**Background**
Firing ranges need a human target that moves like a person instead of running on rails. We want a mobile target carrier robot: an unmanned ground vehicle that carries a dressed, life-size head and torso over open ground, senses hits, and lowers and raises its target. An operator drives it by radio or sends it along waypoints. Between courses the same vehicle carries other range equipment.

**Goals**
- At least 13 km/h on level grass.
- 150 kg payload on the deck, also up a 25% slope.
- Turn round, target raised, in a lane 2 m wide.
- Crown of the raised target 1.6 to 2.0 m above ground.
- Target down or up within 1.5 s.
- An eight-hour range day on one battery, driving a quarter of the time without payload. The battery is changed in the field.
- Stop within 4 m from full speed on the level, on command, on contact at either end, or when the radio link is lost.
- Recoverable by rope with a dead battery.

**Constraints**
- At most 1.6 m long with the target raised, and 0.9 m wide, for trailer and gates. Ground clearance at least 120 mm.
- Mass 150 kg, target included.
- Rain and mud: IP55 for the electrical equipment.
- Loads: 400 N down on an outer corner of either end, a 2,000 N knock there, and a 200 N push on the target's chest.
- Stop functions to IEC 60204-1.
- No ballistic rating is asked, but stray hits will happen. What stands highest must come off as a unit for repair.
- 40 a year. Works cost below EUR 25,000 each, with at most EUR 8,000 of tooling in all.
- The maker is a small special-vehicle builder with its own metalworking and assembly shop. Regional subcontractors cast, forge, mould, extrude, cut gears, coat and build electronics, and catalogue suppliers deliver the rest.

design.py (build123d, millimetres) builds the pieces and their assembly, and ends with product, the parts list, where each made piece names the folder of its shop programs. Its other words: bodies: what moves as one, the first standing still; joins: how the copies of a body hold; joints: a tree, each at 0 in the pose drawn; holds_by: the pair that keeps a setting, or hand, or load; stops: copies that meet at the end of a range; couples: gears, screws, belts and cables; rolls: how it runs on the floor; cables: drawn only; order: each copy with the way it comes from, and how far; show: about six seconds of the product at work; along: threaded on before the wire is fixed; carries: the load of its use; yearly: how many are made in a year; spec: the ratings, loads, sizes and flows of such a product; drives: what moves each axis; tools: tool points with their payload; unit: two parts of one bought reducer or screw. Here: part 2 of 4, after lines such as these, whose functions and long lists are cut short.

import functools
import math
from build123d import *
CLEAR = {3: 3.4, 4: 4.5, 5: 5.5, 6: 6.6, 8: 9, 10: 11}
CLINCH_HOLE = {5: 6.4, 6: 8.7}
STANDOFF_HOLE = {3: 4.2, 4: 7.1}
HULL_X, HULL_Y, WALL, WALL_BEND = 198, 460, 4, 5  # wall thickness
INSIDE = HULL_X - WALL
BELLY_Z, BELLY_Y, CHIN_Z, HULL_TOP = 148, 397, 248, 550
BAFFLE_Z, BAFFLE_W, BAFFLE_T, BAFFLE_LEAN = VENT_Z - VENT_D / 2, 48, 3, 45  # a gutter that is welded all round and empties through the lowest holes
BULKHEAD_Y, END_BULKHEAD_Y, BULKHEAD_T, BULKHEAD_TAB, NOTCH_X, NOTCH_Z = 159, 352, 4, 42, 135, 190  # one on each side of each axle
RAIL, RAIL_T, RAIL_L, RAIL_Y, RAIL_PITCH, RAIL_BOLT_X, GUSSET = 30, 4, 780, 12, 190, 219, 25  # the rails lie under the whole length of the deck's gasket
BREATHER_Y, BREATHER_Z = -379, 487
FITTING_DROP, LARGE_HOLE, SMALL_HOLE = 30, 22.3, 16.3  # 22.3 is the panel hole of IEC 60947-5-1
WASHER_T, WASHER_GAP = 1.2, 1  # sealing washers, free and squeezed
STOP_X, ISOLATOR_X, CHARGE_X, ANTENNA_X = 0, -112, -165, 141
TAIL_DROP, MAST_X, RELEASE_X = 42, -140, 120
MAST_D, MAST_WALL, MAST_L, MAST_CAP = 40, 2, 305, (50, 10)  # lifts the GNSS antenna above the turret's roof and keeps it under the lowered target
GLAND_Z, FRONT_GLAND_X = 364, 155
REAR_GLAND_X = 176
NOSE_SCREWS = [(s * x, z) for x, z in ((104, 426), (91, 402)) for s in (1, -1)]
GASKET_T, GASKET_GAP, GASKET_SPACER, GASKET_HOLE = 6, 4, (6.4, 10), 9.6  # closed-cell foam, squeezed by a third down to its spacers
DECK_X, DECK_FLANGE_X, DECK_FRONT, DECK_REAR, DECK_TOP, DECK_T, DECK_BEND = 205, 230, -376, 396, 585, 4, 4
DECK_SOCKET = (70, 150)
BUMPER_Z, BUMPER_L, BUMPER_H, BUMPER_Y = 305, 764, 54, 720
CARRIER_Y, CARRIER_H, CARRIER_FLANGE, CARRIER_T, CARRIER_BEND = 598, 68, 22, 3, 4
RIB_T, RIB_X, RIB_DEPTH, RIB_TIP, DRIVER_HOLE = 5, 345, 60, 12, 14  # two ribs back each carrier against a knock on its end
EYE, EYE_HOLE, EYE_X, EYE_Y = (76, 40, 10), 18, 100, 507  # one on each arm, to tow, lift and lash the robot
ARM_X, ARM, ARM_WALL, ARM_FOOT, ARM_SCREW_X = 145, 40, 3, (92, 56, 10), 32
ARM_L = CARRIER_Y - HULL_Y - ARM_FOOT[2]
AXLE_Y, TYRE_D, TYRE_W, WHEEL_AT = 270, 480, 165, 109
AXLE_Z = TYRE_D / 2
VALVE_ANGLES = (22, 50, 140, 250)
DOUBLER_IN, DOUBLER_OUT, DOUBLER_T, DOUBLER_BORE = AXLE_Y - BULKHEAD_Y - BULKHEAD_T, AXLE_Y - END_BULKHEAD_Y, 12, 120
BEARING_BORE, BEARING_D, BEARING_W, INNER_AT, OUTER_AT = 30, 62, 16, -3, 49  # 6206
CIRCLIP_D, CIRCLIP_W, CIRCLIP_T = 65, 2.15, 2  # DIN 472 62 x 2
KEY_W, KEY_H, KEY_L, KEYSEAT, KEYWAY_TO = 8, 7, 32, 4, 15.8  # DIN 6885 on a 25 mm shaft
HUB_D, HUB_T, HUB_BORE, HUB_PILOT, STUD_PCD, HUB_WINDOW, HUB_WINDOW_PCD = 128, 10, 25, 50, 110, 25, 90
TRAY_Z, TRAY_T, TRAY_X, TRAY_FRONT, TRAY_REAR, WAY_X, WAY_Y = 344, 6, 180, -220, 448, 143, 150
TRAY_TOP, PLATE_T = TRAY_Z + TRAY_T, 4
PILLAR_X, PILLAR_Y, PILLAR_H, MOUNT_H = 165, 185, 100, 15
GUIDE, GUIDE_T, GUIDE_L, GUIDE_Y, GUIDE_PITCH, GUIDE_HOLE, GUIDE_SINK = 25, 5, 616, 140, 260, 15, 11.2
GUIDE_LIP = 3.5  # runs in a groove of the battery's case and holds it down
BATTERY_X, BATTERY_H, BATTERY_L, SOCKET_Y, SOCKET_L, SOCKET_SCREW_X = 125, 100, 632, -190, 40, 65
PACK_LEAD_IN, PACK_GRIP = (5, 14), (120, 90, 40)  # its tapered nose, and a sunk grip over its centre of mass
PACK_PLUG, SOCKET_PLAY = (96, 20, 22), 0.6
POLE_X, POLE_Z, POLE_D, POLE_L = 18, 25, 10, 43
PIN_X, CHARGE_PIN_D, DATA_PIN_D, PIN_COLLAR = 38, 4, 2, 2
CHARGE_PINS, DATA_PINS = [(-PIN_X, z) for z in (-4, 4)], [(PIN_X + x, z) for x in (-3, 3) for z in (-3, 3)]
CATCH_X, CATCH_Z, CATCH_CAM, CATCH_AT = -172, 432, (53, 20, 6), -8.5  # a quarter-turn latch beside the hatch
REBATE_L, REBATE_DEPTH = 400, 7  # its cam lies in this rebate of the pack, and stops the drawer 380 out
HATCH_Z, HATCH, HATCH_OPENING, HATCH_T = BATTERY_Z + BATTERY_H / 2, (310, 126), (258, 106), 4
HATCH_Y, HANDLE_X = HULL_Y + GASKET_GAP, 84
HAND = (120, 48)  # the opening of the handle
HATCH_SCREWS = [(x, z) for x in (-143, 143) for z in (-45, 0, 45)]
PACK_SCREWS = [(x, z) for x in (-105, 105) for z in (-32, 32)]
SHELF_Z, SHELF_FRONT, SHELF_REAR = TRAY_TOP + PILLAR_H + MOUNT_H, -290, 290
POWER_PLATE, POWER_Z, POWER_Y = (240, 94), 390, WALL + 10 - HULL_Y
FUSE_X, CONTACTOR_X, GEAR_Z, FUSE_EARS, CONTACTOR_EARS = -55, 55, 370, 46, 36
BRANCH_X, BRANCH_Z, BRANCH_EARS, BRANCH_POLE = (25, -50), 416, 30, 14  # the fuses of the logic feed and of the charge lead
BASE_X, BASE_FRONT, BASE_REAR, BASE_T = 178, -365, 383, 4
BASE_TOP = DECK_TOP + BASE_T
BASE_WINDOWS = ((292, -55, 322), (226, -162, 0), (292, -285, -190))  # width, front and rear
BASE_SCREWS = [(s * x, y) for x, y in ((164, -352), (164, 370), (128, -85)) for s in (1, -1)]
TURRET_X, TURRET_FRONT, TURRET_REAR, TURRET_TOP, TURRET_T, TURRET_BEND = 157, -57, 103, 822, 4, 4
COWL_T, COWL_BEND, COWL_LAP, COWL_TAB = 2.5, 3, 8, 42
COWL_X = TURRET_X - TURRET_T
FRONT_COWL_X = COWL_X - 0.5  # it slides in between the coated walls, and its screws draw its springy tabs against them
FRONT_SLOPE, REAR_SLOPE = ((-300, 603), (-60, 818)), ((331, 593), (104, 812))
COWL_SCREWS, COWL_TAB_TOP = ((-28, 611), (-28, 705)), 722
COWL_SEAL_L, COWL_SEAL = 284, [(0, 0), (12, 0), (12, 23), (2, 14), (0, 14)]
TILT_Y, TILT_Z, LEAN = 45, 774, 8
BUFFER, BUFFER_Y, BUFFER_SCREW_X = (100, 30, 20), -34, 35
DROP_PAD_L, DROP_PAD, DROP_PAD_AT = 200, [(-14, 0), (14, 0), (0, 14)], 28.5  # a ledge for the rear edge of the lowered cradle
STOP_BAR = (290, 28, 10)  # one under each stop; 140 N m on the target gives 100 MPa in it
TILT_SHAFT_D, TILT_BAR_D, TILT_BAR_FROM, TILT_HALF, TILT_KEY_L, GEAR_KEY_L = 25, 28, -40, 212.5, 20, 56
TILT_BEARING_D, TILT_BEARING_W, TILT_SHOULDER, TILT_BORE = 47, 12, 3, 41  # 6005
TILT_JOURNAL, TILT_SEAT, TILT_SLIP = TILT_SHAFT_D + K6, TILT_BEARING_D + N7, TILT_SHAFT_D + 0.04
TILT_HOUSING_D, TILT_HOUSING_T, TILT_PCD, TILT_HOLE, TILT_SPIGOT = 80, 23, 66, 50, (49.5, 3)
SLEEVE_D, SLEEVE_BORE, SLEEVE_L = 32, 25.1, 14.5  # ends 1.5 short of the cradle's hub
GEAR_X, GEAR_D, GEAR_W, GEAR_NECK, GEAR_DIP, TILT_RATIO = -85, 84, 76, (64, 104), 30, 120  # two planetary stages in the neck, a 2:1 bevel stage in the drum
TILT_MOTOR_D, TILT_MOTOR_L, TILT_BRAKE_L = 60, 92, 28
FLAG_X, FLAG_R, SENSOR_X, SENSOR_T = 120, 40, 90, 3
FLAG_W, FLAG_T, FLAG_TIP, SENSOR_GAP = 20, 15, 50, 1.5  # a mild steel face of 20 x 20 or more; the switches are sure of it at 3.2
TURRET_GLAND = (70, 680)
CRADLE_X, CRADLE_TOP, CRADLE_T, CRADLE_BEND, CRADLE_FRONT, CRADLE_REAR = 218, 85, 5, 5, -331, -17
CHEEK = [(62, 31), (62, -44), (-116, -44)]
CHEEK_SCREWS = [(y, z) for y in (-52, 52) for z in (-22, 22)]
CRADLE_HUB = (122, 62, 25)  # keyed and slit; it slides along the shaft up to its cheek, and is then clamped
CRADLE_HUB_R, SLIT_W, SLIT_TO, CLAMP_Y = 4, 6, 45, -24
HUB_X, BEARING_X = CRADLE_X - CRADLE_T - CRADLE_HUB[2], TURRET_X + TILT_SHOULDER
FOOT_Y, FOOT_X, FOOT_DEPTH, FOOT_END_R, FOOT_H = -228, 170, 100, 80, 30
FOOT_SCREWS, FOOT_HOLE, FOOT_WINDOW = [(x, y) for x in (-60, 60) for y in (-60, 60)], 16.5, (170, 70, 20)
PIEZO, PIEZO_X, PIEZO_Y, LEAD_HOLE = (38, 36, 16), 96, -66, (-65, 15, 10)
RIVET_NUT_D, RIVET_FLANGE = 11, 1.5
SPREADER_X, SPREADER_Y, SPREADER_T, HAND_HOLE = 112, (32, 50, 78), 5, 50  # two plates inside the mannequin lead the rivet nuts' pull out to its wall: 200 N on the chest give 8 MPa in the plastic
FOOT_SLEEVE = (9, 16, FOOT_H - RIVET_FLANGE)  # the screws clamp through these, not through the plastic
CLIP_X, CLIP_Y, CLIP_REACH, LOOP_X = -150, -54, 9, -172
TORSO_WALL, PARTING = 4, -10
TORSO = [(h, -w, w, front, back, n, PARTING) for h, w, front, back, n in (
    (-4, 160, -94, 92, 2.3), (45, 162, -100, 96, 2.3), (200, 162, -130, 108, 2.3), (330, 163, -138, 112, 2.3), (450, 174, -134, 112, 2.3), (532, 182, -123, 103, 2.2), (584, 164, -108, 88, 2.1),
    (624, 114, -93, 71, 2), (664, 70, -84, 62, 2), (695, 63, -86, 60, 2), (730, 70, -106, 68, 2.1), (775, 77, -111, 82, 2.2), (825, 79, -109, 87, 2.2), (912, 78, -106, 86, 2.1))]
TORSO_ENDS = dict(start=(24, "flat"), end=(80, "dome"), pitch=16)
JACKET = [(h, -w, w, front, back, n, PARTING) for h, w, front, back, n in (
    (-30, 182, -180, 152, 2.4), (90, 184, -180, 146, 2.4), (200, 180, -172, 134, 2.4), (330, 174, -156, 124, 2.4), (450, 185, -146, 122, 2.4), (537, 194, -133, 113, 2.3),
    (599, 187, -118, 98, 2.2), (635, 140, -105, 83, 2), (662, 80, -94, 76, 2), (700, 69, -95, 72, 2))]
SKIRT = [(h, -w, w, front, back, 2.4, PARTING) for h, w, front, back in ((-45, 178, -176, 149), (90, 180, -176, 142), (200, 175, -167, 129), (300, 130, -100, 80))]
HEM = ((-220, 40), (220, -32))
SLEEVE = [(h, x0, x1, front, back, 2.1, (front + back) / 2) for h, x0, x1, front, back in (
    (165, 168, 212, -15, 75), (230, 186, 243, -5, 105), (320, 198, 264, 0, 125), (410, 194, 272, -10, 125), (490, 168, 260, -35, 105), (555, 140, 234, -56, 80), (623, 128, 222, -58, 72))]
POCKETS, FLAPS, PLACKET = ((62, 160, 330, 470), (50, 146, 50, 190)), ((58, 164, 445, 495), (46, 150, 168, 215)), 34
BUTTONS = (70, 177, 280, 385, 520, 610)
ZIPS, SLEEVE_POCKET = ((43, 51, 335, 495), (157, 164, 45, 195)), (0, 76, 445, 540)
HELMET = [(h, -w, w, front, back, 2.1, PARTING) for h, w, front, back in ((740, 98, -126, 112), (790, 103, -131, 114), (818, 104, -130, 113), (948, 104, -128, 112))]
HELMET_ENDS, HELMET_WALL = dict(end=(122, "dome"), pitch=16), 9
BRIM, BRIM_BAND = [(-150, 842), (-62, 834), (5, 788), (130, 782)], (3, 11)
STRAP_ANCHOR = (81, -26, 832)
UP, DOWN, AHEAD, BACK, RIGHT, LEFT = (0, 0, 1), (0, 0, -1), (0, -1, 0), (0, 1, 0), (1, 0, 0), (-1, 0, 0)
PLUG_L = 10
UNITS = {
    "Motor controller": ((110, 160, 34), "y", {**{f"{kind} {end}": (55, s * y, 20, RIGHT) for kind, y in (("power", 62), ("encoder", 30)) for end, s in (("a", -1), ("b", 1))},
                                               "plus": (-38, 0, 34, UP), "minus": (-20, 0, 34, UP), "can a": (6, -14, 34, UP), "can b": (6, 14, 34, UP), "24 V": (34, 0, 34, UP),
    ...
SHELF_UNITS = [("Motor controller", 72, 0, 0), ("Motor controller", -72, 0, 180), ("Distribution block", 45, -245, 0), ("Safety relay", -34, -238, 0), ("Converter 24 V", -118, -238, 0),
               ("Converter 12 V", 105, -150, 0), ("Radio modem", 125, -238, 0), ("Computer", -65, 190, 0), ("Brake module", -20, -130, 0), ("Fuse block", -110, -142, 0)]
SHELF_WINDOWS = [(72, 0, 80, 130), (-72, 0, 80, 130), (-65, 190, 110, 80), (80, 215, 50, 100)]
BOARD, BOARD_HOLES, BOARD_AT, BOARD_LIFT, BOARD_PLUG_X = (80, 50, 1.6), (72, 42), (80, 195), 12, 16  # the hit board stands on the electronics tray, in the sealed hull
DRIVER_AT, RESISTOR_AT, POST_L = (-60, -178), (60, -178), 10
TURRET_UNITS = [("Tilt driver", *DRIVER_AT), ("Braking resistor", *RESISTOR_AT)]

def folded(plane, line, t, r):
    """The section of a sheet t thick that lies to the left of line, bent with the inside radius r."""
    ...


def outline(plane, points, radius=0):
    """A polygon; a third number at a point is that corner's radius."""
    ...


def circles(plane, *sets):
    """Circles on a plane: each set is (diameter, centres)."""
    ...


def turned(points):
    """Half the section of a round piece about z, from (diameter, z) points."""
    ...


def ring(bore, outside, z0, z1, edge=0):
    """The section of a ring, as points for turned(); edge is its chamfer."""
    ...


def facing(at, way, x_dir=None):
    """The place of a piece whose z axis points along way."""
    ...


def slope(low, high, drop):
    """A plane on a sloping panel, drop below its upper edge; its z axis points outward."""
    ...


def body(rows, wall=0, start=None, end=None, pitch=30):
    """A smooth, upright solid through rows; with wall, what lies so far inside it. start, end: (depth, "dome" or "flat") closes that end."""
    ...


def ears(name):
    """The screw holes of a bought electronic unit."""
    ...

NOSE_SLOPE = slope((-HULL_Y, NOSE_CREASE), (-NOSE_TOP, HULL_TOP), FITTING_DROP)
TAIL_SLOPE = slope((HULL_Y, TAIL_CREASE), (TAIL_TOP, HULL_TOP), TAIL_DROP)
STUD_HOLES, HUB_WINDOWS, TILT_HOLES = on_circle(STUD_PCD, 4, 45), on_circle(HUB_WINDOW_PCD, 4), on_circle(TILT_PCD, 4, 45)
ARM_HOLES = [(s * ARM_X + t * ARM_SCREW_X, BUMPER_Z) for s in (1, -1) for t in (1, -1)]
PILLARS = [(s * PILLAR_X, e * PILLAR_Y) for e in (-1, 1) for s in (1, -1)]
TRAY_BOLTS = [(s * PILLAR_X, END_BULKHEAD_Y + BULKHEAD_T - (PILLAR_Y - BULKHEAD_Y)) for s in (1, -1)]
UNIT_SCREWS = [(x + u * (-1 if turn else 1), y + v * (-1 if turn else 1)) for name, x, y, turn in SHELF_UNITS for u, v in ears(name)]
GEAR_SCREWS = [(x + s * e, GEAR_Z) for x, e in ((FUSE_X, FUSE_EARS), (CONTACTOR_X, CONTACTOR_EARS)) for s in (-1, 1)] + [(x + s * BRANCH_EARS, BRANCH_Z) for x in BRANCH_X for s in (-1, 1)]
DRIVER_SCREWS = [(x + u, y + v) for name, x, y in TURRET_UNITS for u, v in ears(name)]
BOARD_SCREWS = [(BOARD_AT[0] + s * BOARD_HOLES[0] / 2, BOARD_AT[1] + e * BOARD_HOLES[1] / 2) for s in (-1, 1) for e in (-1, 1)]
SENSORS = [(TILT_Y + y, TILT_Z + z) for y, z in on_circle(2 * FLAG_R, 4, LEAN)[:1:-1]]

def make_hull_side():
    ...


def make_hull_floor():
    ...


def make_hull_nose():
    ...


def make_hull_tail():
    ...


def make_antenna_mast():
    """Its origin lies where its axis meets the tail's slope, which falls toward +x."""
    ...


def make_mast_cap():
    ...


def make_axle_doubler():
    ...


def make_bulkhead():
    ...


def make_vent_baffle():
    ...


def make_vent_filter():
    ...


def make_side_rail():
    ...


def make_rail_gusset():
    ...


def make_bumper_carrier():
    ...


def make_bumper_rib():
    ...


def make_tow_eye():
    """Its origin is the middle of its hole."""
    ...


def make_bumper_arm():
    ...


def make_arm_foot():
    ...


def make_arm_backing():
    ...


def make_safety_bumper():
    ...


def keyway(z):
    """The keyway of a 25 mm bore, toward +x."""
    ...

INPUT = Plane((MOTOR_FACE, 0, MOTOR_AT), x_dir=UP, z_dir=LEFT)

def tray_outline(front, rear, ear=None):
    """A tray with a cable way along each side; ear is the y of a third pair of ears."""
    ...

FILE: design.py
def make_electronics_tray():
    with BuildPart() as p:
        extrude(tray_outline(SHELF_FRONT, SHELF_REAR), PLATE_T, dir=UP)
        with BuildSketch():
            for x, y, *size in SHELF_WINDOWS:
                with Locations((x, y)):
                    RectangleRounded(*size, 15)
        extrude(amount=PLATE_T, mode=Mode.SUBTRACT)
        extrude(circles(Plane.XY, (CLEAR[6], PILLARS), (4, UNIT_SCREWS), (STANDOFF_HOLE[3], BOARD_SCREWS)), PLATE_T, mode=Mode.SUBTRACT)
    return p.part


def make_power_plate():
    with BuildPart() as p:
        with BuildSketch(Plane.XZ):
            RectangleRounded(*POWER_PLATE, 6)
        extrude(amount=-PLATE_T)
        posts, screws = ([(x, z - POWER_Z) for x, z in points] for points in (NOSE_SCREWS, GEAR_SCREWS))
        extrude(circles(Plane.XZ, (STANDOFF_HOLE[4], posts), (4, screws)), -PLATE_T, mode=Mode.SUBTRACT)
    return p.part


def make_battery_hatch():
    """Its six M5 threads keep the waisted screws captive."""
    with BuildPart() as p:
        with BuildSketch():
            RectangleRounded(*HATCH, 8)
        extrude(amount=HATCH_T)
        extrude(circles(Plane.XY, (5, HATCH_SCREWS), (CLEAR[6], PACK_SCREWS + [(-HANDLE_X, 0), (HANDLE_X, 0)])), HATCH_T, mode=Mode.SUBTRACT)
    return p.part


def make_hatch_gasket():
    with BuildPart() as p:
        with BuildSketch():
            RectangleRounded(*HATCH, 8)
            RectangleRounded(*HATCH_OPENING, 8, mode=Mode.SUBTRACT)
            with Locations(*HATCH_SCREWS):
                Circle(GASKET_HOLE / 2, mode=Mode.SUBTRACT)
        extrude(amount=GASKET_T)
    return p.part


def make_battery():
    """Its origin is the middle of the end that the hatch is screwed to, and its +y looks down."""
    pole, groove, half = BATTERY_H / 2 + GUIDE_T - POLE_Z, BATTERY_H / 2 - GUIDE + 1.5 * GUIDE_T, (GUIDE_T + 1) / 2
    (taper, nose), (width, length, depth), front = PACK_LEAD_IN, PACK_GRIP, -BATTERY_L
    with BuildPart() as p:
        with BuildSketch():
            RectangleRounded(2 * BATTERY_X, BATTERY_H, taper + 1)
        extrude(amount=-BATTERY_L)
        chamfer(p.edges().group_by(Axis.Z)[0], taper, nose, reference=p.faces().sort_by(Axis.Z)[0])
        flared = [(groove + half, 0), (groove + half, front + 3 * nose), (groove + half + 1.5 * taper, front)]
        for s in (1, -1):  # grooves for the guides' lips
            extrude(outline(Plane.YZ.offset(s * BATTERY_X), flared + [(2 * groove - y, z) for y, z in flared[::-1]]), GUIDE_LIP + 0.5, both=True, mode=Mode.SUBTRACT)
        floor = HATCH_Z - CATCH_Z + CATCH_CAM[1] / 2 + 2
        extrude(outline(Plane.YZ.offset(-BATTERY_X), [(floor, 0), (floor, -REBATE_L), (-BATTERY_H, -REBATE_L), (-BATTERY_H, 0)]), REBATE_DEPTH, both=True, mode=Mode.SUBTRACT)
        top = Plane((0, -BATTERY_H / 2, front / 2), x_dir=RIGHT, z_dir=BACK)
        with BuildSketch(top):
            RectangleRounded(width, length, 10)
        extrude(amount=depth, mode=Mode.SUBTRACT)
        with BuildSketch(top):  # the grip's bar
            Rectangle(width, 20)
        extrude(amount=10)
        with BuildSketch(Plane.XY.offset(front)):
            with Locations((0, pole)):
                RectangleRounded(*PACK_PLUG[:2], 4)
        extrude(amount=-PACK_PLUG[2])
        chamfer(p.edges().group_by(Axis.Z)[0], 2)
        bores = (POLE_D, [(s * POLE_X, 0) for s in (1, -1)]), (CHARGE_PIN_D, CHARGE_PINS), (DATA_PIN_D, DATA_PINS)
        extrude(circles(Plane((0, pole, front - PACK_PLUG[2])), *bores), 16, mode=Mode.SUBTRACT)
        extrude(circles(Plane.XY, (6, PACK_SCREWS + [(-HANDLE_X, 0), (HANDLE_X, 0)])), -14, mode=Mode.SUBTRACT)
    return p.part


def make_battery_socket():
    width, height, depth = PACK_PLUG
    mouth, back = (Plane((0, e * SOCKET_L / 2, POLE_Z), x_dir=RIGHT, z_dir=AHEAD) for e in (1, -1))
    with BuildPart() as p:
        Box(2 * SOCKET_SCREW_X + 16, SOCKET_L, 5, align=(Align.CENTER, Align.CENTER, Align.MIN))
        Box(width + 16, SOCKET_L, 2 * POLE_Z - 6, align=(Align.CENTER, Align.CENTER, Align.MIN))
        with BuildSketch(mouth):
            RectangleRounded(width + 2 * SOCKET_PLAY, height + 2 * SOCKET_PLAY, 4)
        extrude(amount=depth + 1, mode=Mode.SUBTRACT)
        chamfer(p.faces().sort_by(Axis.Y)[-1].inner_wires()[0].edges(), 1.5)
        extrude(circles(back, (16, [(s * PIN_X, 0) for s in (1, -1)])), PLUG_L)  # the plugs of the charge and data leads
        extrude(circles(back, (POLE_D, [(s * POLE_X, 0) for s in (1, -1)]), (CHARGE_PIN_D, CHARGE_PINS), (DATA_PIN_D, DATA_PINS)), -SOCKET_L, mode=Mode.SUBTRACT)
        extrude(circles(back, (CHARGE_PIN_D + PIN_COLLAR, CHARGE_PINS), (DATA_PIN_D + PIN_COLLAR, DATA_PINS)), PIN_COLLAR, mode=Mode.SUBTRACT)
        extrude(circles(Plane.XY, (CLEAR[5], [(s * SOCKET_SCREW_X, 0) for s in (1, -1)])), 5, mode=Mode.SUBTRACT)
    return p.part


def make_socket_contact():
    with BuildPart() as p:
        revolve(turned([(0, -PLUG_L), (14, -PLUG_L), (14, 0), (POLE_D, 0), (POLE_D, POLE_L - PLUG_L - 1), (POLE_D - 2, POLE_L - PLUG_L), (0, POLE_L - PLUG_L)]), Axis.Z)
    return p.part


def make_pin_contact(d):
    with BuildPart() as p:
        revolve(turned([(0, -PIN_COLLAR), (d + PIN_COLLAR, -PIN_COLLAR), (d + PIN_COLLAR, 0), (d, 0), (d, POLE_L - PLUG_L - 4), (d / 2, POLE_L - PLUG_L - 2), (0, POLE_L - PLUG_L - 2)]), Axis.Z)
    return p.part


def make_handle():
    (width, height), foot, bar = HAND, HANDLE_X + 12, 12
    half = [(width / 2, height, 8), (width / 2, 0), (foot, 0), (foot, 10, 3), (width / 2 + bar, 10), (width / 2 + bar, height + bar, 18)]
    with BuildPart() as p:
        extrude(outline(Plane.XZ, half + [(-x, *rest) for x, *rest in half[::-1]]), 10, both=True)
        extrude(circles(Plane.XY, (CLEAR[6], [(-HANDLE_X, 0), (HANDLE_X, 0)])), 10, mode=Mode.SUBTRACT)
    return p.part


# The drawer's catch, with the tail's outer face at z = 0

def make_catch_housing():
    with BuildPart() as p:
        revolve(turned([(11.1, CATCH_AT + 0.1), (16, CATCH_AT + 0.1), (16, WASHER_GAP), (24, WASHER_GAP), (24, 6, 2), (11.1, 6)]), Axis.Z)
    return p.part


def make_catch_knob():
    with BuildPart() as p:
        revolve(turned([(0, CATCH_AT), (11, CATCH_AT), (11, 6.1), (20, 6.1), (20, 12, 2), (0, 12)]), Axis.Z)
        extrude(outline(Plane.XZ, [(-9, 10), (9, 10), (15, 20), (15, 30, 5), (-15, 30, 5), (-15, 20)]), 3, both=True)
        with BuildSketch(Plane.XY.offset(CATCH_AT)):
            Rectangle(7.5, 7.5)
        extrude(amount=0.5 - CATCH_CAM[2])
        extrude(circles(Plane.XY.offset(CATCH_AT - CATCH_CAM[2]), (5, [(0, 0)])), 14, mode=Mode.SUBTRACT)
    return p.part


def make_catch_cam():
    reach, width, t = CATCH_CAM
    with BuildPart() as p:
        with BuildSketch(Plane.XY.offset(CATCH_AT)):
            with Locations((reach / 2 - width / 4, 0)):
                SlotOverall(reach + width / 2, width)
            Rectangle(7.6, 7.6, mode=Mode.SUBTRACT)
        extrude(amount=-t)
    return p.part


def make_pillar():
    with BuildPart() as p:
        with BuildSketch():
            RegularPolygon(6.5, 6, major_radius=False)
        extrude(amount=PILLAR_H)
        extrude(circles(Plane.XY, (6, [(0, 0)])), -16)
        extrude(circles(Plane.XY.offset(PILLAR_H), (6, [(0, 0)])), -14, mode=Mode.SUBTRACT)
    return p.part


def make_rubber_mount():
    with BuildPart() as p:
        revolve(turned([(0, -10), (6, -10), (6, 0), (20, 0), (20, MOUNT_H), (6, MOUNT_H), (6, MOUNT_H - 8), (0, MOUNT_H - 8)]), Axis.Z)
    return p.part


def make_unit(name):
    """A bought electronic unit on its ears, with its keyed plugs."""
    (w, l, h), along, plugs = UNITS[name]
    with BuildPart() as p:
        with BuildSketch():
            RectangleRounded(w + 24 * (along == "x"), l + 24 * (along == "y"), 3)
        extrude(amount=3)
        with BuildSketch():
            RectangleRounded(w, l, 3)
        extrude(amount=h)
        if name == "Motor controller":  # heat sinks
            with BuildSketch(Plane.XY.offset(h)):
                with GridLocations(9, l - 46, 12, 2):
                    Rectangle(3, 40)
            extrude(amount=10)
        for x, y, z, way in plugs.values():
            extrude(circles(Plane((x, y, z), z_dir=way), (12, [(0, 0)])), PLUG_L)
        extrude(circles(Plane.XY, (CLEAR[4], ears(name))), 3, mode=Mode.SUBTRACT)
    return p.part


def make_fuse():
    with BuildPart() as p:
        Box(2 * FUSE_EARS + 12, 30, 3, align=(Align.CENTER, Align.CENTER, Align.MIN))
        Box(2 * FUSE_EARS - 12, 30, 26, align=(Align.CENTER, Align.CENTER, Align.MIN))
        extrude(circles(Plane.XY.offset(26), (14, [(-31, 0), (31, 0)])), PLUG_L)
        extrude(circles(Plane.XY, (CLEAR[4], [(-FUSE_EARS, 0), (FUSE_EARS, 0)])), 3, mode=Mode.SUBTRACT)
    return p.part


def make_branch_fuse():
    with BuildPart() as p:
        Box(2 * BRANCH_EARS + 10, 20, 3, align=(Align.CENTER, Align.CENTER, Align.MIN))
        Box(2 * BRANCH_EARS - 12, 20, 20, align=(Align.CENTER, Align.CENTER, Align.MIN))
        extrude(circles(Plane.XY.offset(20), (12, [(-BRANCH_POLE, 0), (BRANCH_POLE, 0)])), PLUG_L)
        extrude(circles(Plane.XY, (CLEAR[4], [(-BRANCH_EARS, 0), (BRANCH_EARS, 0)])), 3, mode=Mode.SUBTRACT)
    return p.part


def make_contactor():
    with BuildPart() as p:
        with BuildSketch():
            SlotOverall(2 * CONTACTOR_EARS + 14, 20)
        extrude(amount=3)
        revolve(turned([(0, 0), (58, 0), (58, 56, 4), (0, 56)]), Axis.Z)
        extrude(circles(Plane.XY.offset(56), (14, [(-13, 0), (13, 0)]), (8, [(-4, -17), (0, 17)])), PLUG_L)
        extrude(circles(Plane.XY, (CLEAR[4], [(-CONTACTOR_EARS, 0), (CONTACTOR_EARS, 0)])), 3, mode=Mode.SUBTRACT)
    return p.part


# Bought panel fittings, with the panel's outer face at z = 0

def make_stop_button():
    with BuildPart() as p:
        revolve(turned([(0, -46), (19, -46), (19, -16), (22, -16), (22, 1), (28, 1), (28, 11), (20, 11), (20, 17), (26, 18), (38, 29, 2), (38, 38, 5), (0, 41)]), Axis.Z)
    return p.part


def make_stop_disc():
    with BuildPart() as p:
        revolve(turned(ring(LARGE_HOLE, 56, 0, 1)), Axis.Z)
    return p.part


def make_isolator():
    with BuildPart() as p:
        revolve(turned([(0, -40), (42, -40), (42, -WALL), (22, -WALL), (22, 16), (14, 16), (14, 26), (0, 26)]), Axis.Z)
        extrude(outline(Plane.XZ, [(-5, 24), (5, 24), (9, 32), (9, 52, 6), (-9, 52, 6), (-9, 32)]), 2.5, both=True)
        extrude(circles(Plane.XZ, (6, [(0, 44)])), 3, both=True, mode=Mode.SUBTRACT)
        extrude(circles(Plane.XY.offset(-40), (14, [(-11, 0), (11, 0)])), -PLUG_L)
    return p.part


def make_capped_socket():
    with BuildPart() as p:
        revolve(turned([(0, -34), (18, -34), (18, -16), (22, -16), (22, 0), (34, 0), (34, 4), (28, 4), (28, 9), (32, 9), (32, 24, 4), (0, 24)]), Axis.Z)
        with Locations((-24, 0, 18)):  # the cap's tab
            Box(24, 8, 4)
    return p.part


def make_antenna():
    stem, whip = Plane((0, 0, 12)).rotated((-28, 0, 0)), 122
    with BuildPart() as p:
        revolve(turned([(0, -22), (10, -22), (10, -12), (16, -12), (16, 0), (40, 0), (40, 5, 2), (16, 14), (14, 20, 3), (0, 20)]), Axis.Z)
        extrude(circles(stem, (10, [(0, 0)])), 42)
        tip = Plane(stem.from_local_coords((0, 0, 39))).rotated((-66, 0, 0))
        extrude(circles(tip, (3, [(0, 0)])), whip)
    return p.part


def make_gnss_antenna():
    with BuildPart() as p:
        revolve(turned([(0, -22), (10, -22), (10, -12), (16, -12), (16, 0), (50, 0), (46, 16, 9), (0, 18)]), Axis.Z)
    return p.part


def make_breather():
    with BuildPart() as p:
        revolve(turned([(0, -10), (16, -10), (16, 0), (24, 0), (24, 7, 3), (8, 8), (8, 6), (0, 6)]), Axis.Z)
    return p.part


def make_deck_socket():
    with BuildPart() as p:
        revolve(turned([(0, -16), (22, -16), (22, 0), (30, 0), (30, 4), (22, 4), (22, 16), (0, 16)]), Axis.Z)
    return p.part


def make_turret_plug():
    with BuildPart() as p:
        revolve(turned([(22, 6), (28, 6), (28, 24), (24, 26), (24, 52, 3), (0, 52), (0, 16), (22, 16)]), Axis.Z)
    return p.part


# Turret, with its origin on the ground under the hull's middle

def make_turret_base():
    with BuildPart() as p:
        with BuildSketch():
            with Locations((0, (BASE_FRONT + BASE_REAR) / 2)):
                RectangleRounded(2 * BASE_X, BASE_REAR - BASE_FRONT, 4)
            for width, front, rear in BASE_WINDOWS:
                with Locations((0, (front + rear) / 2)):
                    RectangleRounded(width, rear - front, 10, mode=Mode.SUBTRACT)
        extrude(amount=BASE_T)
        extrude(circles(Plane.XY, (CLEAR[6], BASE_SCREWS), (STANDOFF_HOLE[4], DRIVER_SCREWS)), BASE_T, mode=Mode.SUBTRACT)
    return p.part


def make_tilt_housing():
    with BuildPart() as p:
        arch = [(TURRET_X, BASE_TOP), (TURRET_X, TURRET_TOP), (-TURRET_X, TURRET_TOP), (-TURRET_X, BASE_TOP)]
        extrude(folded(Plane.XZ.offset(-TURRET_FRONT), arch, TURRET_T, TURRET_BEND), TURRET_REAR - TURRET_FRONT, dir=BACK)
        screws = [(TILT_Y + y, TILT_Z + z) for y, z in TILT_HOLES]
        extrude(circles(Plane.YZ, (TILT_HOLE, [(TILT_Y, TILT_Z)]), (CLEAR[6], screws), (CLEAR[5], COWL_SCREWS)), TURRET_X, both=True, mode=Mode.SUBTRACT)
        extrude(circles(Plane.YZ, (12.3, [TURRET_GLAND])), -TURRET_X, mode=Mode.SUBTRACT)
        extrude(circles(Plane.XY.offset(TURRET_TOP), (CLEAR[5], [(s * BUFFER_SCREW_X, BUFFER_Y) for s in (1, -1)])), -TURRET_T, mode=Mode.SUBTRACT)
    return p.part


def cowl(low, high, half, edge, holes=()):
    """A sloping plate from low to high, 2 x half wide, with both sides bent down; edge is the rest of a side's outline."""
    plane, corner = slope(low, high, 0), COWL_T + COWL_BEND
    across = Plane(plane.origin, x_dir=plane.x_dir, z_dir=-plane.y_dir)
    inward = -plane.z_dir * corner
    ends = [(y + inward.Y, z + inward.Z) for y, z in (low, high)]
    with BuildPart() as p:
        extrude(folded(across, [(half, -2 * corner), (half, 0), (-half, 0), (-half, -2 * corner)], COWL_T, COWL_BEND), math.dist(low, high), dir=across.z_dir)
        split(bisect_by=plane.offset(-corner), keep=Keep.TOP)
        for x in (-half, half - COWL_T):
            extrude(outline(Plane.YZ.offset(x), ends + edge), COWL_T, dir=RIGHT)
        if holes:
            extrude(circles(Plane.YZ, (CLINCH_HOLE[5], holes)), half, both=True, mode=Mode.SUBTRACT)
    return p.part


def make_front_cowl():
    lap, tab = TURRET_FRONT + COWL_LAP, TURRET_FRONT + COWL_TAB
    edge = [(lap, FRONT_SLOPE[1][1] - 11), (lap, COWL_TAB_TOP, 4), (tab, COWL_TAB_TOP, 4), (tab, BASE_TOP), (FRONT_SLOPE[0][0] + 12.5, BASE_TOP)]
    return cowl(*FRONT_SLOPE, FRONT_COWL_X, edge, COWL_SCREWS)


def make_rear_cowl():
    lap = TURRET_REAR - COWL_LAP
    return cowl(*REAR_SLOPE, COWL_X, [(lap, REAR_SLOPE[1][1] - 9.3), (lap, BASE_TOP)])


def make_sensor_plate():
    roof = TURRET_TOP - TURRET_T
    with BuildPart() as p:
        extrude(outline(Plane.YZ, [(-14, roof), (-14, TILT_Z - 58, 20), (TILT_Y + 30, TILT_Z - 58, 8), (TILT_Y + 30, roof)]), SENSOR_T, dir=RIGHT)
        extrude(circles(Plane.YZ, (36, [(TILT_Y, TILT_Z)]), (12.3, SENSORS)), SENSOR_T, mode=Mode.SUBTRACT)
    return p.part


def make_cowl_seal():
    with BuildPart() as p:
        extrude(outline(Plane.YZ, COWL_SEAL), COWL_SEAL_L / 2, both=True)
    return p.part


def make_drop_pad():
    with BuildPart() as p:
        extrude(outline(Plane.YZ, DROP_PAD), DROP_PAD_L / 2, both=True)
    return p.part


def make_stop_bar():
    with BuildPart() as p:
        with BuildSketch():
            Rectangle(*STOP_BAR[:2])
            with GridLocations(2 * BUFFER_SCREW_X, 0, 2, 1):
                Circle(2.5, mode=Mode.SUBTRACT)
        extrude(amount=-STOP_BAR[2])
    return p.part


def make_buffer():
    with BuildPart() as p:
        Box(*BUFFER, align=(Align.CENTER, Align.CENTER, Align.MIN))
        fillet(p.edges().group_by(Axis.Z)[-1], 3)
        with Locations(*[(s * BUFFER_SCREW_X, 0, BUFFER[2]) for s in (1, -1)]):
            CounterBoreHole(CLEAR[5] / 2, 6, BUFFER[2] - 5)
    return p.part


# Tilt drive. Round pieces lie about z; the shaft's z is the robot's x, and its keys look along +x.

TILT_HOUSING_BORE = [(TILT_SEAT + 1, TILT_HOUSING_T), (TILT_SEAT, TILT_HOUSING_T - 0.5), (TILT_SEAT, TILT_SHOULDER), (TILT_BORE, TILT_SHOULDER), (TILT_BORE, -TILT_SPIGOT[1])]
TILT_KEYS = [(-HUB_X - CRADLE_HUB[2] / 2, TILT_KEY_L), (GEAR_X, GEAR_KEY_L), (HUB_X + CRADLE_HUB[2] / 2, TILT_KEY_L)]


def make_tilt_shaft():
    d, bar = TILT_JOURNAL, TILT_BAR_D
    with BuildPart() as p:
        revolve(turned([(0, -TILT_HALF), (d - 2, -TILT_HALF), (d, 1 - TILT_HALF), (d, TILT_BAR_FROM), (bar, TILT_BAR_FROM), (bar, BEARING_X), (d, BEARING_X), (d, TILT_HALF - 1), (d - 2, TILT_HALF), (0, TILT_HALF)]), Axis.Z)
        with BuildSketch(Plane.YZ.offset(TILT_SHAFT_D / 2 - KEYSEAT)):
            for z, length in TILT_KEYS:
                with Locations((0, z)):
                    SlotOverall(length, KEY_W, rotation=90)
        extrude(amount=KEY_H, mode=Mode.SUBTRACT)
        extrude(circles(Plane.YZ, (8, [(0, FLAG_X)])), bar, both=True, mode=Mode.SUBTRACT)
    return p.part


def make_tilt_bearing_housing():
    d, t, (spigot, depth) = TILT_HOUSING_D, TILT_HOUSING_T, TILT_SPIGOT
    with BuildPart() as p:
        revolve(turned([(spigot - 1, -depth), (spigot, 0.5 - depth), (spigot, 0), (d - 1, 0), (d, 0.5), (d, t - 1), (d - 2, t), *TILT_HOUSING_BORE]), Axis.Z)
        extrude(circles(Plane.XY, (CLEAR[6], TILT_HOLES)), t, mode=Mode.SUBTRACT)
    return p.part


def make_tilt_sleeve():
    with BuildPart() as p:
        revolve(turned(ring(SLEEVE_BORE, SLEEVE_D, 0, SLEEVE_L, 0.3)), Axis.Z)
    return p.part


def make_cradle_hub():
    length, height, t = CRADLE_HUB
    with BuildPart() as p:
        with BuildSketch():
            RectangleRounded(height, length, CRADLE_HUB_R)
            Circle(TILT_SLIP / 2, mode=Mode.SUBTRACT)
        extrude(amount=t)
        extrude(keyway(0), t, dir=UP, mode=Mode.SUBTRACT)
        extrude(circles(Plane.XY, (6, [(z, y) for y, z in CHEEK_SCREWS])), t, mode=Mode.SUBTRACT)
        with BuildSketch():
            with Locations((0, SLIT_TO - length / 2)):
                SlotOverall(length, SLIT_W, rotation=90)
        extrude(amount=t, mode=Mode.SUBTRACT)
        extrude(circles(Plane.YZ, (CLEAR[10], [(CLAMP_Y, t / 2)])), height / 2, mode=Mode.SUBTRACT)
        extrude(circles(Plane.YZ, (10, [(CLAMP_Y, t / 2)])), -height / 2, mode=Mode.SUBTRACT)
    return p.part


def make_flag():
    """It sits on the shaft by its saddle, and points along -x."""
    with BuildPart() as p:
        with BuildSketch():
            Rectangle(FLAG_TIP, FLAG_W, align=(Align.MAX, Align.CENTER))
            Circle(TILT_BAR_D / 2, mode=Mode.SUBTRACT)
        extrude(amount=FLAG_T / 2, both=True)
        extrude(circles(Plane.YZ, (CLEAR[8], [(0, 0)])), -FLAG_TIP, mode=Mode.SUBTRACT)
    return p.part


# The bought tilt gearmotor. The gearbox stands as the robot does, with its origin on the tilt axis; the motor hangs forward and down, its shaft along +z.

GEAR_WAY = Vector(0, math.cos(math.radians(GEAR_DIP)), math.sin(math.radians(GEAR_DIP)))
GEAR_INPUT = Plane(GEAR_WAY * -GEAR_NECK[1], x_dir=RIGHT, z_dir=GEAR_WAY)


def make_tilt_gearbox():
    wall = -COWL_X - GEAR_X
    with BuildPart() as p:
        extrude(circles(Plane.YZ, (GEAR_D, [(0, 0)])), GEAR_W / 2, both=True)
        extrude(circles(GEAR_INPUT, (GEAR_NECK[0], [(0, 0)])), GEAR_NECK[1])
        extrude(circles(Plane.YZ, (TILT_HOUSING_D, [(0, 0)])), wall)
        extrude(circles(Plane.YZ, (40.1, [(0, 0)])), wall, both=True, mode=Mode.SUBTRACT)
        extrude(circles(Plane.YZ, (76, [(0, 0)])), 24.1, both=True, mode=Mode.SUBTRACT)
        extrude(circles(GEAR_INPUT, (16.1, [(0, 0)])), GEAR_NECK[1], mode=Mode.SUBTRACT)
        extrude(circles(Plane.YZ.offset(wall), (6, TILT_HOLES)), 17, mode=Mode.SUBTRACT)
    return p.part


def make_tilt_output():
    half = GEAR_W / 2 + 4
    with BuildPart() as p:
        revolve(turned([(TILT_SLIP, -half), (40, -half), (40, -24), (52, -24), (52, -14), (40, -14), (40, 12), (74, 12), (74, 24), (40, 24), (40, half), (TILT_SLIP, half)]), Axis.Z)
        extrude(keyway(-half), 2 * half, dir=UP, mode=Mode.SUBTRACT)
    return p.part


def make_tilt_motor():
    with BuildPart() as p:
        revolve(turned([(16.1, 0), (TILT_MOTOR_D, 0), (TILT_MOTOR_D, -TILT_MOTOR_L), (10.1, -TILT_MOTOR_L), (10.1, 24 - TILT_MOTOR_L), (36, 24 - TILT_MOTOR_L), (36, -10), (16.1, -10)]), Axis.Z)
        extrude(circles(Plane.YZ.offset(24), (16, [(0, 14 - TILT_MOTOR_L)])), 20)
    return p.part


def make_tilt_brake():
    end = -TILT_MOTOR_L - TILT_BRAKE_L
    with BuildPart() as p:
        revolve(turned([(10.4, -TILT_MOTOR_L), (56, -TILT_MOTOR_L), (56, end, 3), (0, end), (0, end + 4), (10.4, end + 4)]), Axis.Z)
    return p.part


def make_tilt_rotor():
    tip, tail = GEAR_NECK[1] - 22, 6 - TILT_MOTOR_L - TILT_BRAKE_L
    with BuildPart() as p:
        revolve(turned([(0, tip), (18, tip), (22, tip - 13), (16, tip - 13), (16, -10.1), (35, -10.1), (35, 24.1 - TILT_MOTOR_L), (10, 24.1 - TILT_MOTOR_L), (10, tail), (0, tail)]), Axis.Z)
    return p.part


def make_end_switch():
    with BuildPart() as p:
        revolve(turned([(0, 0), (12, 0), (12, -42), (9, -42), (9, -50), (0, -50)]), Axis.Z)
    return p.part

def make_hit_board():
    with BuildPart() as p:
        with BuildSketch():
            Rectangle(*BOARD[:2])
            with GridLocations(*BOARD_HOLES, 2, 2):
                Circle(1.6, mode=Mode.SUBTRACT)
        extrude(amount=BOARD[2])
    return p.part


# Cradle and target

def make_cradle():
    neck = CRADLE_TOP - CRADLE_T - CRADLE_BEND
    with BuildPart() as p:
        arch = [(CRADLE_X, 0), (CRADLE_X, CRADLE_TOP), (-CRADLE_X, CRADLE_TOP), (-CRADLE_X, 0)]
        extrude(folded(Plane.XZ.offset(-CRADLE_FRONT), arch, CRADLE_T, CRADLE_BEND), CRADLE_REAR - CRADLE_FRONT, dir=BACK)
        split(bisect_by=Plane.XY.offset(neck), keep=Keep.TOP)
        for x in (-CRADLE_X, CRADLE_X - CRADLE_T):
            extrude(outline(Plane.YZ.offset(x), [(CRADLE_FRONT, neck), (CRADLE_REAR, neck), *[(*c, 3) for c in CHEEK]]), CRADLE_T, dir=RIGHT)
        extrude(circles(Plane.YZ, (CLEAR[6], CHEEK_SCREWS)), CRADLE_X, both=True, mode=Mode.SUBTRACT)
        foot = lambda points: [(x, FOOT_Y + y) for x, y in points]
        holes = (CLEAR[8], foot(FOOT_SCREWS)), (CLEAR[5], foot([(PIEZO_X, PIEZO_Y)])), (LEAD_HOLE[2], foot([LEAD_HOLE[:2]])), (4, [(CLIP_X, CLIP_Y)])
        extrude(circles(Plane.XY.offset(CRADLE_TOP), *holes), -CRADLE_T, mode=Mode.SUBTRACT)
    return p.part


def foot_oval():
    """Four arcs: two of FOOT_END_R at the ends, and two flat ones that touch them."""
    centre, rise = FOOT_X - FOOT_END_R, FOOT_DEPTH - FOOT_END_R
    flat = FOOT_END_R + (centre ** 2 + rise ** 2) / (2 * rise)
    x, y = centre * flat / (flat - FOOT_END_R), (flat - FOOT_DEPTH) * FOOT_END_R / (flat - FOOT_END_R)
    with BuildSketch() as s:
        with BuildLine():
            for k in (1, -1):
                ThreePointArc((k * x, -k * y), (k * FOOT_X, 0), (k * x, k * y))
                ThreePointArc((k * x, k * y), (0, k * FOOT_DEPTH), (-k * x, k * y))
        make_face()
    return s.sketch


PIEZO_POCKET = [(PIEZO_X + 20, -FOOT_DEPTH - 10), (PIEZO_X + 20, -5, 10), (PIEZO_X - 20, -5), (PIEZO_X - 20, -FOOT_DEPTH - 10)]


def make_mannequin_foot():
    with BuildPart() as p:
        extrude(foot_oval(), FOOT_H, dir=UP)
        with BuildSketch():
            RectangleRounded(*FOOT_WINDOW)
        extrude(amount=FOOT_H, mode=Mode.SUBTRACT)
        extrude(circles(Plane.XY, (FOOT_HOLE, FOOT_SCREWS)), FOOT_H, mode=Mode.SUBTRACT)
        extrude(outline(Plane.XY, PIEZO_POCKET), PIEZO[2], dir=UP, mode=Mode.SUBTRACT)
    return p.part


def make_piezo():
    with BuildPart() as p:
        with BuildSketch():
            RectangleRounded(*PIEZO[:2], 3)
        extrude(amount=PIEZO[2])
        extrude(circles(Plane.XY, (5, [(0, 0)])), 11, mode=Mode.SUBTRACT)
    return p.part


def make_grommet():
    d, lip = LEAD_HOLE[2], 12.4
    with BuildPart() as p:
        revolve(turned([(4, -CRADLE_T - 2), (lip, -CRADLE_T - 2, 1), (lip, -CRADLE_T), (d, -CRADLE_T), (d, 0), (lip, 0), (lip, 2, 1), (4, 2)]), Axis.Z)
    return p.part


def make_lead_clip():
    with BuildPart() as p:
        with BuildSketch(Plane.YZ):
            with Locations((-CLIP_REACH, 0)):
                Rectangle(CLIP_REACH + 5, 1, align=Align.MIN)
            with Locations((1 - CLIP_REACH, 0)):
                RectangleRounded(7, 5, 1, align=(Align.CENTER, Align.MIN))
            with Locations((-CLIP_REACH, 2.5)):
                Circle(1.5, mode=Mode.SUBTRACT)
        extrude(amount=4, both=True)
        extrude(circles(Plane.XY, (CLEAR[4], [(0, 0)])), 1, mode=Mode.SUBTRACT)
    return p.part


@functools.cache
def torso(wall=0):
    """The mannequin's outside, or what lies so far inside it."""
    return body(TORSO, wall, **TORSO_ENDS).split(Plane.XY.offset(wall), Keep.TOP)


def make_mannequin():
    with BuildPart() as p:
        add(torso())
        add(torso(TORSO_WALL), mode=Mode.SUBTRACT)
        extrude(circles(Plane.XY, (RIVET_NUT_D, FOOT_SCREWS), (HAND_HOLE, [(0, 0)])), TORSO_WALL + 1, both=True, mode=Mode.SUBTRACT)
    return p.part


def make_spreader():
    """It goes in endwise through the hole in the mannequin's bottom."""
    inner, corner, outer = SPREADER_Y
    with BuildPart() as p:
        with BuildSketch() as s:
            with BuildLine():
                Polyline((-SPREADER_X, corner), (-SPREADER_X, inner), (SPREADER_X, inner), (SPREADER_X, corner))
                ThreePointArc((SPREADER_X, corner), (0, outer), (-SPREADER_X, corner))
            make_face()
            fillet(s.vertices(), 6)
            with Locations(*[(x, y) for x, y in FOOT_SCREWS if y > 0]):
                Circle(RIVET_NUT_D / 2 + 0.1, mode=Mode.SUBTRACT)
        extrude(amount=SPREADER_T, dir=UP)
    return p.part


def make_foot_sleeve():
    with BuildPart() as p:
        revolve(turned(ring(*FOOT_SLEEVE[:2], 0, FOOT_SLEEVE[2])), Axis.Z)
    return p.part


def make_rivet_nut():
    """Its shank swells behind the spreader when it is set; it is drawn as sold"""
    with BuildPart() as p:
        revolve(turned([(8, -RIVET_FLANGE), (16, -RIVET_FLANGE), (16, 0), (RIVET_NUT_D, 0), (RIVET_NUT_D, 16), (8, 16)]), Axis.Z)
    return p.part


def make_jacket():
    front = lambda points: extrude(outline(Plane.XZ.offset(40), points), 200, dir=AHEAD, mode=Mode.PRIVATE)
    pair = lambda points: [front([(s * x, h) for x, h in points]) for s in (1, -1)]
    cloth = lambda proud: body(JACKET, -proud, pitch=26)
    with BuildPart() as p:
        skin, raised = cloth(0), cloth(9)
        add(skin)
        patches = [front([(-PLACKET, 50, 20), (PLACKET, 50, 20), (PLACKET, 688), (-PLACKET, 688)])]
        patches += [patch for x0, x1, h0, h1 in POCKETS + ZIPS for patch in pair([(x0, h0), (x1, h0), (x1, h1), (x0, h1)])]
        patches += [extrude(outline(Plane.XY.offset(527), [(s * 128, -130), (s * 165, -130), (s * 165, 30), (s * 128, 30)]), 160, dir=UP, mode=Mode.PRIVATE) for s in (1, -1)]
        add(raised & Compound(patches))
        bellows = [extrude(outline(Plane.YZ.offset(s * 120), [(25, 15), (120, 15), (120, 160), (25, 160)], 10), 120, dir=(s, 0, 0), mode=Mode.PRIVATE) for s in (1, -1)]
        add(cloth(26) & Compound(bellows))
        lids = [extrude(outline(Plane.YZ.offset(s * 120), [(21, 128), (72, 114), (124, 128), (124, 163), (21, 163)]), 120, dir=(s, 0, 0), mode=Mode.PRIVATE) for s in (1, -1)]
        add(cloth(31) & Compound(lids))
        flaps = [flap for x0, x1, h0, h1 in FLAPS for flap in pair([(x0, h0), ((x0 + x1) / 2, h0 - 20), (x1, h0), (x1, h1), (x0, h1)])]
        add(cloth(15) & Compound(flaps))
        studs = [(0, h, 9) for h in BUTTONS] + [(s * (x0 + x1) / 2, h0 + 5, 15) for x0, x1, h0, _ in FLAPS for s in (1, -1)]
        for x, h, proud in studs:
            point, normal = min(skin.find_intersection_points(Axis((x, -300, h), BACK)), key=lambda hit: hit[0].Y)
            extrude(circles(Plane(point, z_dir=normal).offset(3), (22, [(0, 0)])), proud + 1)
        y0, y1, h0, h1 = SLEEVE_POCKET
        pocket = body(SLEEVE, -7, end=(60, "dome")) & extrude(outline(Plane.YZ.offset(205), [(y0, h0), (y1, h0), (y1, h1), (y0, h1)]), 100, dir=RIGHT, mode=Mode.PRIVATE)
        sleeve = body(SLEEVE, end=(60, "dome")) + pocket
        add([sleeve, sleeve.mirror(Plane.YZ)])
        add(body(SKIRT), mode=Mode.SUBTRACT)
        add(torso(), mode=Mode.SUBTRACT)
        extrude(outline(Plane.YZ, [*HEM, (220, -60), (-220, -60)]), 250, both=True, mode=Mode.SUBTRACT)
    return p.part


def make_helmet():
    crown = TORSO[-1][0]
    with BuildPart() as p:
        shell = body(HELMET, **HELMET_ENDS)
        add(shell)
        proud, high = BRIM_BAND  # the cover's hem round the brim
        hem = [(y, h - 2) for y, h in BRIM] + [(y, h + high) for y, h in BRIM[::-1]]
        add(body(HELMET, -proud, **HELMET_ENDS) & extrude(outline(Plane.YZ, hem), 150, both=True, mode=Mode.PRIVATE))
        add(body(HELMET, HELMET_WALL, **HELMET_ENDS), mode=Mode.SUBTRACT)
        extrude(outline(Plane.YZ, [*BRIM, (BRIM[-1][0], 700), (BRIM[0][0], 700)]), 150, both=True, mode=Mode.SUBTRACT)
        extrude(circles(Plane.XY.offset(crown), (70, [(0, PARTING)])), 25)  # the liner's pad
        for s in (1, -1):  # the strap's anchors
            extrude(circles(Plane.YZ.offset(s * STRAP_ANCHOR[0]), (20, [STRAP_ANCHOR[1:]])), s * 18)
        leaves = []
        for k in range(64):  # scrim in the net, on a spiral from the crown down
            way = Rot(0, 0, 137.5 * k) * Rot(0, 10 * math.sqrt(k + 1), 0) * Location(UP)
            point, normal = max(shell.find_intersection_points(Axis((0, PARTING, 832), way.position)), key=lambda hit: hit[0].dot(way.position))
            leaves.append(Location(Plane(point, z_dir=normal)) * Rot(12, 0, 53 * k) * Solid.make_box(20, 9, 8, Plane((-10, -4.5, -3.5))))
        add(leaves)
    return p.part


def make_chin_strap():
    band = [(-130, 738), (-70, 742), (-42, 770), (-34, 842), (-18, 842), (-24, 765), (40, 775), (44, 760), (-34, 745), (-78, 700), (-130, 704)]
    with BuildPart() as p:
        add(torso(-3))
        extrude(outline(Plane.YZ, band), 120, both=True, mode=Mode.INTERSECT)
        add(torso(), mode=Mode.SUBTRACT)
    return p.part


# Standard parts

CAP_HEAD = {3: (5.5, 2.5), 4: (7, 3), 5: (8.5, 4), 6: (10, 5), 8: (13, 6), 10: (16, 8)}
BUTTON_HEAD = {4: (7.6, 2.2, 2.5), 5: (9.5, 2.75, 3), 6: (10.5, 3.3, 4), 8: (14, 4.4, 5)}
HEXAGON = {6: (10, 4, 5.2, 7), 8: (13, 5.3, 6.8, 9.2), 10: (16, 6.4, 8.4, 11.4), 20: (30, 12.5, 18, 24)}  # flats, bolt head, nut, locknut


def shank(d, length):
    return [(0, -length), (d - 1, -length), (d, 0.5 - length), (d, 0)]


def hexagon(flats, z=0):
    with BuildSketch(Plane.XY.offset(z)) as s:
        RegularPolygon(flats / 2, 6, major_radius=False)
    return s.sketch


@functools.cache
def make_cap_screw(d, length):
    head, key = CAP_HEAD[d]
    with BuildPart() as p:
        revolve(turned([*shank(d, length), (head, 0), (head, 0.9 * d), (head - 0.2 * d, d), (0, d)]), Axis.Z)
        extrude(hexagon(key, d), -0.55 * d, mode=Mode.SUBTRACT)
    return p.part


@functools.cache
def make_button_screw(d, length):
    head, height, key = BUTTON_HEAD[d]
    with BuildPart() as p:
        revolve(turned([*shank(d, length), (head, 0), (head, 0.15 * height), (0.8 * head, 0.65 * height), (0.5 * head, height), (0, height)]), Axis.Z)
        extrude(hexagon(key, height), -0.6 * height, mode=Mode.SUBTRACT)
    return p.part


def make_sunk_screw(length):
    with BuildPart() as p:
        revolve(turned([*shank(5, length)[:-1], (5, -3.1), (GUIDE_SINK, 0), (0, 0)]), Axis.Z)
        extrude(hexagon(3), -2, mode=Mode.SUBTRACT)
    return p.part


def make_captive_screw():
    """M5 x 16, waisted under its head."""
    with BuildPart() as p:
        add(make_cap_screw(5, 16))
        revolve(turned(ring(3.8, 6, -9, 0)), Axis.Z, mode=Mode.SUBTRACT)
    return p.part


def make_bolt(d, length):
    with BuildPart() as p:
        revolve(turned([*shank(d, length), (0, 0)]), Axis.Z)
        extrude(hexagon(HEXAGON[d][0]), HEXAGON[d][1])
    return p.part


@functools.cache
def make_nut(d, flats, height):
    with BuildPart() as p:
        extrude(hexagon(flats), height)
        extrude(circles(Plane.XY, (d, [(0, 0)])), height, mode=Mode.SUBTRACT)
    return p.part


@functools.cache
def make_locknut(d):
    flats, _, height, total = HEXAGON[d]
    with BuildPart() as p:
        add(make_nut(d, flats, height))
        revolve(turned([(d, height), (0.94 * flats, height), (0.8 * flats, total), (d, total)]), Axis.Z)
    return p.part


@functools.cache
def make_ring(bore, outside, width, edge=0):
    """A washer, a standoff, a seal or a bearing's ring."""
    with BuildPart() as p:
        revolve(turned(ring(bore, outside, 0, width, edge)), Axis.Z)
    return p.part


@functools.cache
def make_clinch_nut(d):
    outside, height = {5: (8.7, 2), 6: (11, 4)}[d]
    with BuildPart() as p:
        revolve(turned([(d, -0.9), (CLINCH_HOLE[d], -0.9), (CLINCH_HOLE[d], 0), (outside, 0), (outside, height), (d, height)]), Axis.Z)
    return p.part


@functools.cache
def make_gland(d):
    flats, neck, cap, height, bore = {12: (15, 12, 16.7, 22, 6.5), 16: (19, 15.2, 21.2, 25, 10)}[d]
    with BuildPart() as p:
        extrude(hexagon(flats), 3.5)
        revolve(turned([(0, -8), (d, -8), (d, 0.5), (neck, 1), (neck, 5.5), (cap, 5.5), (cap, height - 6), (neck, height), (0, height)]), Axis.Z)
        extrude(circles(Plane.XY, (bore, [(0, 0)])), height, both=True, mode=Mode.SUBTRACT)
    return p.part


def make_circlip():
    with BuildPart() as p:
        with BuildSketch():
            Circle(CIRCLIP_D / 2)
            Circle(BEARING_D / 2 - 3.5, mode=Mode.SUBTRACT)
            Rectangle(CIRCLIP_D, 12, align=(Align.MIN, Align.CENTER), mode=Mode.SUBTRACT)
        extrude(amount=CIRCLIP_T)
    return p.part


def make_o_ring():
    with BuildPart() as p:
        Torus(59, 1.5)
    return p.part


@functools.cache
def make_key(length):
    """It lies as in a 25 mm shaft about z."""
    with BuildPart() as p:
        with BuildSketch(Plane.YZ.offset(HUB_BORE / 2 - KEYSEAT)):
            SlotOverall(length, KEY_W, rotation=90)
        extrude(amount=KEY_H)
    return p.part


# Places

SIDES = (1, -1)  # the robot's left, then its right
CORNERS = {"front left": (1, -1), "rear left": (1, 1), "front right": (-1, -1), "rear right": (-1, 1)}
AXLES = [facing((s * HULL_X, e * AXLE_Y, AXLE_Z), (s, 0, 0), (0, -e, 0)) for s, e in CORNERS.values()]
WHEELS = [facing((s * HULL_X, e * AXLE_Y, AXLE_Z), (s, 0, 0), (0, math.cos(math.radians(a)), -math.sin(math.radians(a)))) for (s, e), a in zip(CORNERS.values(), VALVE_ANGLES)]
MOTORS = [axle * Location(INPUT) for axle in AXLES]
ENDS = (Rot(0, 0, 180), Rot(0, 0, 0))  # front, rear
RAILS = [Pos(s * HULL_X, RAIL_Y, HULL_TOP) * Rot(0, 0, 90 - 90 * s) for s in SIDES]
NOSE, TAIL = Location(NOSE_SLOPE), Location(TAIL_SLOPE)
GLANDS = [facing((s * x, e * HULL_Y, GLAND_Z), (0, e, 0)) for e, x in ((-1, FRONT_GLAND_X), (1, REAR_GLAND_X)) for s in SIDES]
BREATHERS = [facing((s * HULL_X, BREATHER_Y, BREATHER_Z), (s, 0, 0)) for s in SIDES]
STOP, ISOLATOR, CHARGE, ANTENNA = (NOSE * Pos(x, 0, 0) for x in (STOP_X, ISOLATOR_X, CHARGE_X, ANTENNA_X))
RELEASE = TAIL * Pos(-RELEASE_X, 0, 0)
MAST = facing((TAIL * Pos(-MAST_X, 0, 0)).position, UP, BACK)
GNSS = MAST * Pos(0, 0, MAST_L + MAST_CAP[1])
DRAIN, CATCH = facing((0, 0, BELLY_Z), DOWN), facing((CATCH_X, HULL_Y, CATCH_Z), BACK)
SMALL_FITTINGS = [*GLANDS, *BREATHERS, ANTENNA, DRAIN, CATCH]
ON_WASHER = Pos(0, 0, WASHER_GAP)
INNER_FACE = Pos(0, 0, -WALL) * Rot(180, 0, 0)
SHELF = [Pos(x, y, SHELF_Z + PLATE_T) * Rot(0, 0, turn) for _, x, y, turn in SHELF_UNITS]
POSTS = [Pos(x, y, DECK_TOP + POST_L) for _, x, y in TURRET_UNITS]
DRAWER = facing((0, HATCH_Y, HATCH_Z), BACK)
SOCKET = Pos(0, SOCKET_Y, TRAY_TOP)
FUSE, CONTACTOR = (facing((x, POWER_Y, GEAR_Z), BACK) for x in (FUSE_X, CONTACTOR_X))
LOGIC_FUSE, CHARGE_FUSE = (facing((x, POWER_Y, BRANCH_Z), BACK) for x in BRANCH_X)
DECK_PLUG = Pos(*DECK_SOCKET, DECK_TOP)
TILT_SIDES = [facing((s * TURRET_X, TILT_Y, TILT_Z), (s, 0, 0)) for s in SIDES]
GEARBOX = Pos(GEAR_X, TILT_Y, TILT_Z)
TILT_MOTOR = GEARBOX * Location(GEAR_INPUT)
LEAD_GLAND = facing((-TURRET_X, *TURRET_GLAND), LEFT)
DROP_STOP = Location(slope(*REAR_SLOPE, DROP_PAD_AT))
CRADLE = Pos(0, TILT_Y, TILT_Z) * Rot(LEAN, 0, 0)
SHAFT = CRADLE * facing((0, 0, 0), RIGHT)
CLIP = CRADLE * facing((CLIP_X, CLIP_Y, CRADLE_TOP - CRADLE_T), DOWN)
FOOT = CRADLE * Pos(0, FOOT_Y, CRADLE_TOP)
TARGET = FOOT * Pos(0, 0, FOOT_H)


def at(place, x=0, y=0, z=0):
    """A point of a placed piece, in the robot's frame."""
    return (place * Pos(x, y, z)).position


def way_of(place, way=UP):
    return [round(v, 4) for v in at(place, *way) - at(place)]


def copies(shape, places):
    return [place * shape for place in places]


def spread(places, points, z=0):
    """The places of a hole pattern at height z, in each of several frames."""
    return [place * Pos(x, y, z) for place in places for x, y in points]


def along(places, *heights):
    return [place * Pos(0, 0, z) for place in places for z in heights]


HERE = [Location()]

if __name__ == "__main__":
    assembly = Compound(children=[
        *copies(make_hull_side(), [Pos(INSIDE, 0, 0), Pos(-HULL_X, 0, 0)]),  # Hull side
        Pos(0, 0, BELLY_Z) * make_hull_floor(),  # Hull floor-1
        Location() * make_hull_nose(),  # Hull nose-1
        Location() * make_hull_tail(),  # Hull tail-1
        MAST * make_antenna_mast(),  # Antenna mast-1
        MAST * Pos(0, 0, MAST_L) * make_mast_cap(),  # Mast cap-1
        *copies(make_axle_doubler(), along(AXLES, -WALL - DOUBLER_T)),  # Axle doubler
        *copies(make_bulkhead(), [end * place for place in (Pos(0, BULKHEAD_Y, 0), Pos(0, END_BULKHEAD_Y + BULKHEAD_T, 0) * Rot(0, 0, 180)) for end in ENDS]),  # Bulkhead
        Pos(0, WALL - HULL_Y, BAFFLE_Z) * Rot(90 - BAFFLE_LEAN, 0, 0) * make_vent_baffle(),  # Vent baffle-1
        Pos(0, WALL - HULL_Y, BAFFLE_Z) * make_vent_filter(),  # Vent filter-1
        *copies(make_side_rail(), RAILS),  # Side rail
        *copies(make_rail_gusset(), spread(RAILS, [(RAIL_T, k * RAIL_PITCH) for k in (-1, 0, 1)], -RAIL_T)),  # Rail gusset
        *copies(make_clinch_nut(6), [facing((x, y, TRAY_Z - BULKHEAD_T), DOWN) for x, y in PILLARS + TRAY_BOLTS]),  # Bulkhead nut
        *copies(make_clinch_nut(5), [facing((x, HULL_Y - WALL, HATCH_Z + z), AHEAD) for x, z in HATCH_SCREWS]),  # Hatch nut
        *copies(make_bumper_carrier(), [end * Pos(0, CARRIER_Y, BUMPER_Z) for end in ENDS]),  # Bumper carrier
        *copies(make_bumper_arm(), [end * facing((s * ARM_X, CARRIER_Y - ARM_L, BUMPER_Z), BACK) for end in ENDS for s in SIDES]),  # Bumper arm
        *copies(make_bumper_rib(), [end * Pos(0, CARRIER_Y, BUMPER_Z + s * (ARM + RIB_T) / 2) for end in ENDS for s in SIDES]),  # Bumper rib
        *copies(make_tow_eye(), [end * facing((s * EYE_X, EYE_Y, BUMPER_Z + ARM / 2), UP, (s, 0, 0)) for end in ENDS for s in SIDES]),  # Tow eye
        *copies(make_arm_foot(), [end * facing((s * ARM_X, HULL_Y, BUMPER_Z), BACK) for end in ENDS for s in SIDES]),  # Arm foot
        *copies(make_arm_backing(), [end * facing((0, HULL_Y - WALL, BUMPER_Z), AHEAD) for end in ENDS]),  # Arm backing
        *copies(make_cap_screw(8, 25), [end * facing((x, HULL_Y + ARM_FOOT[2], z), BACK) for end in ENDS for x, z in ARM_HOLES]),  # Arm screw
        *copies(make_safety_bumper(), [end * Pos(0, CARRIER_Y + CARRIER_T, BUMPER_Z) for end in ENDS]),  # Safety bumper
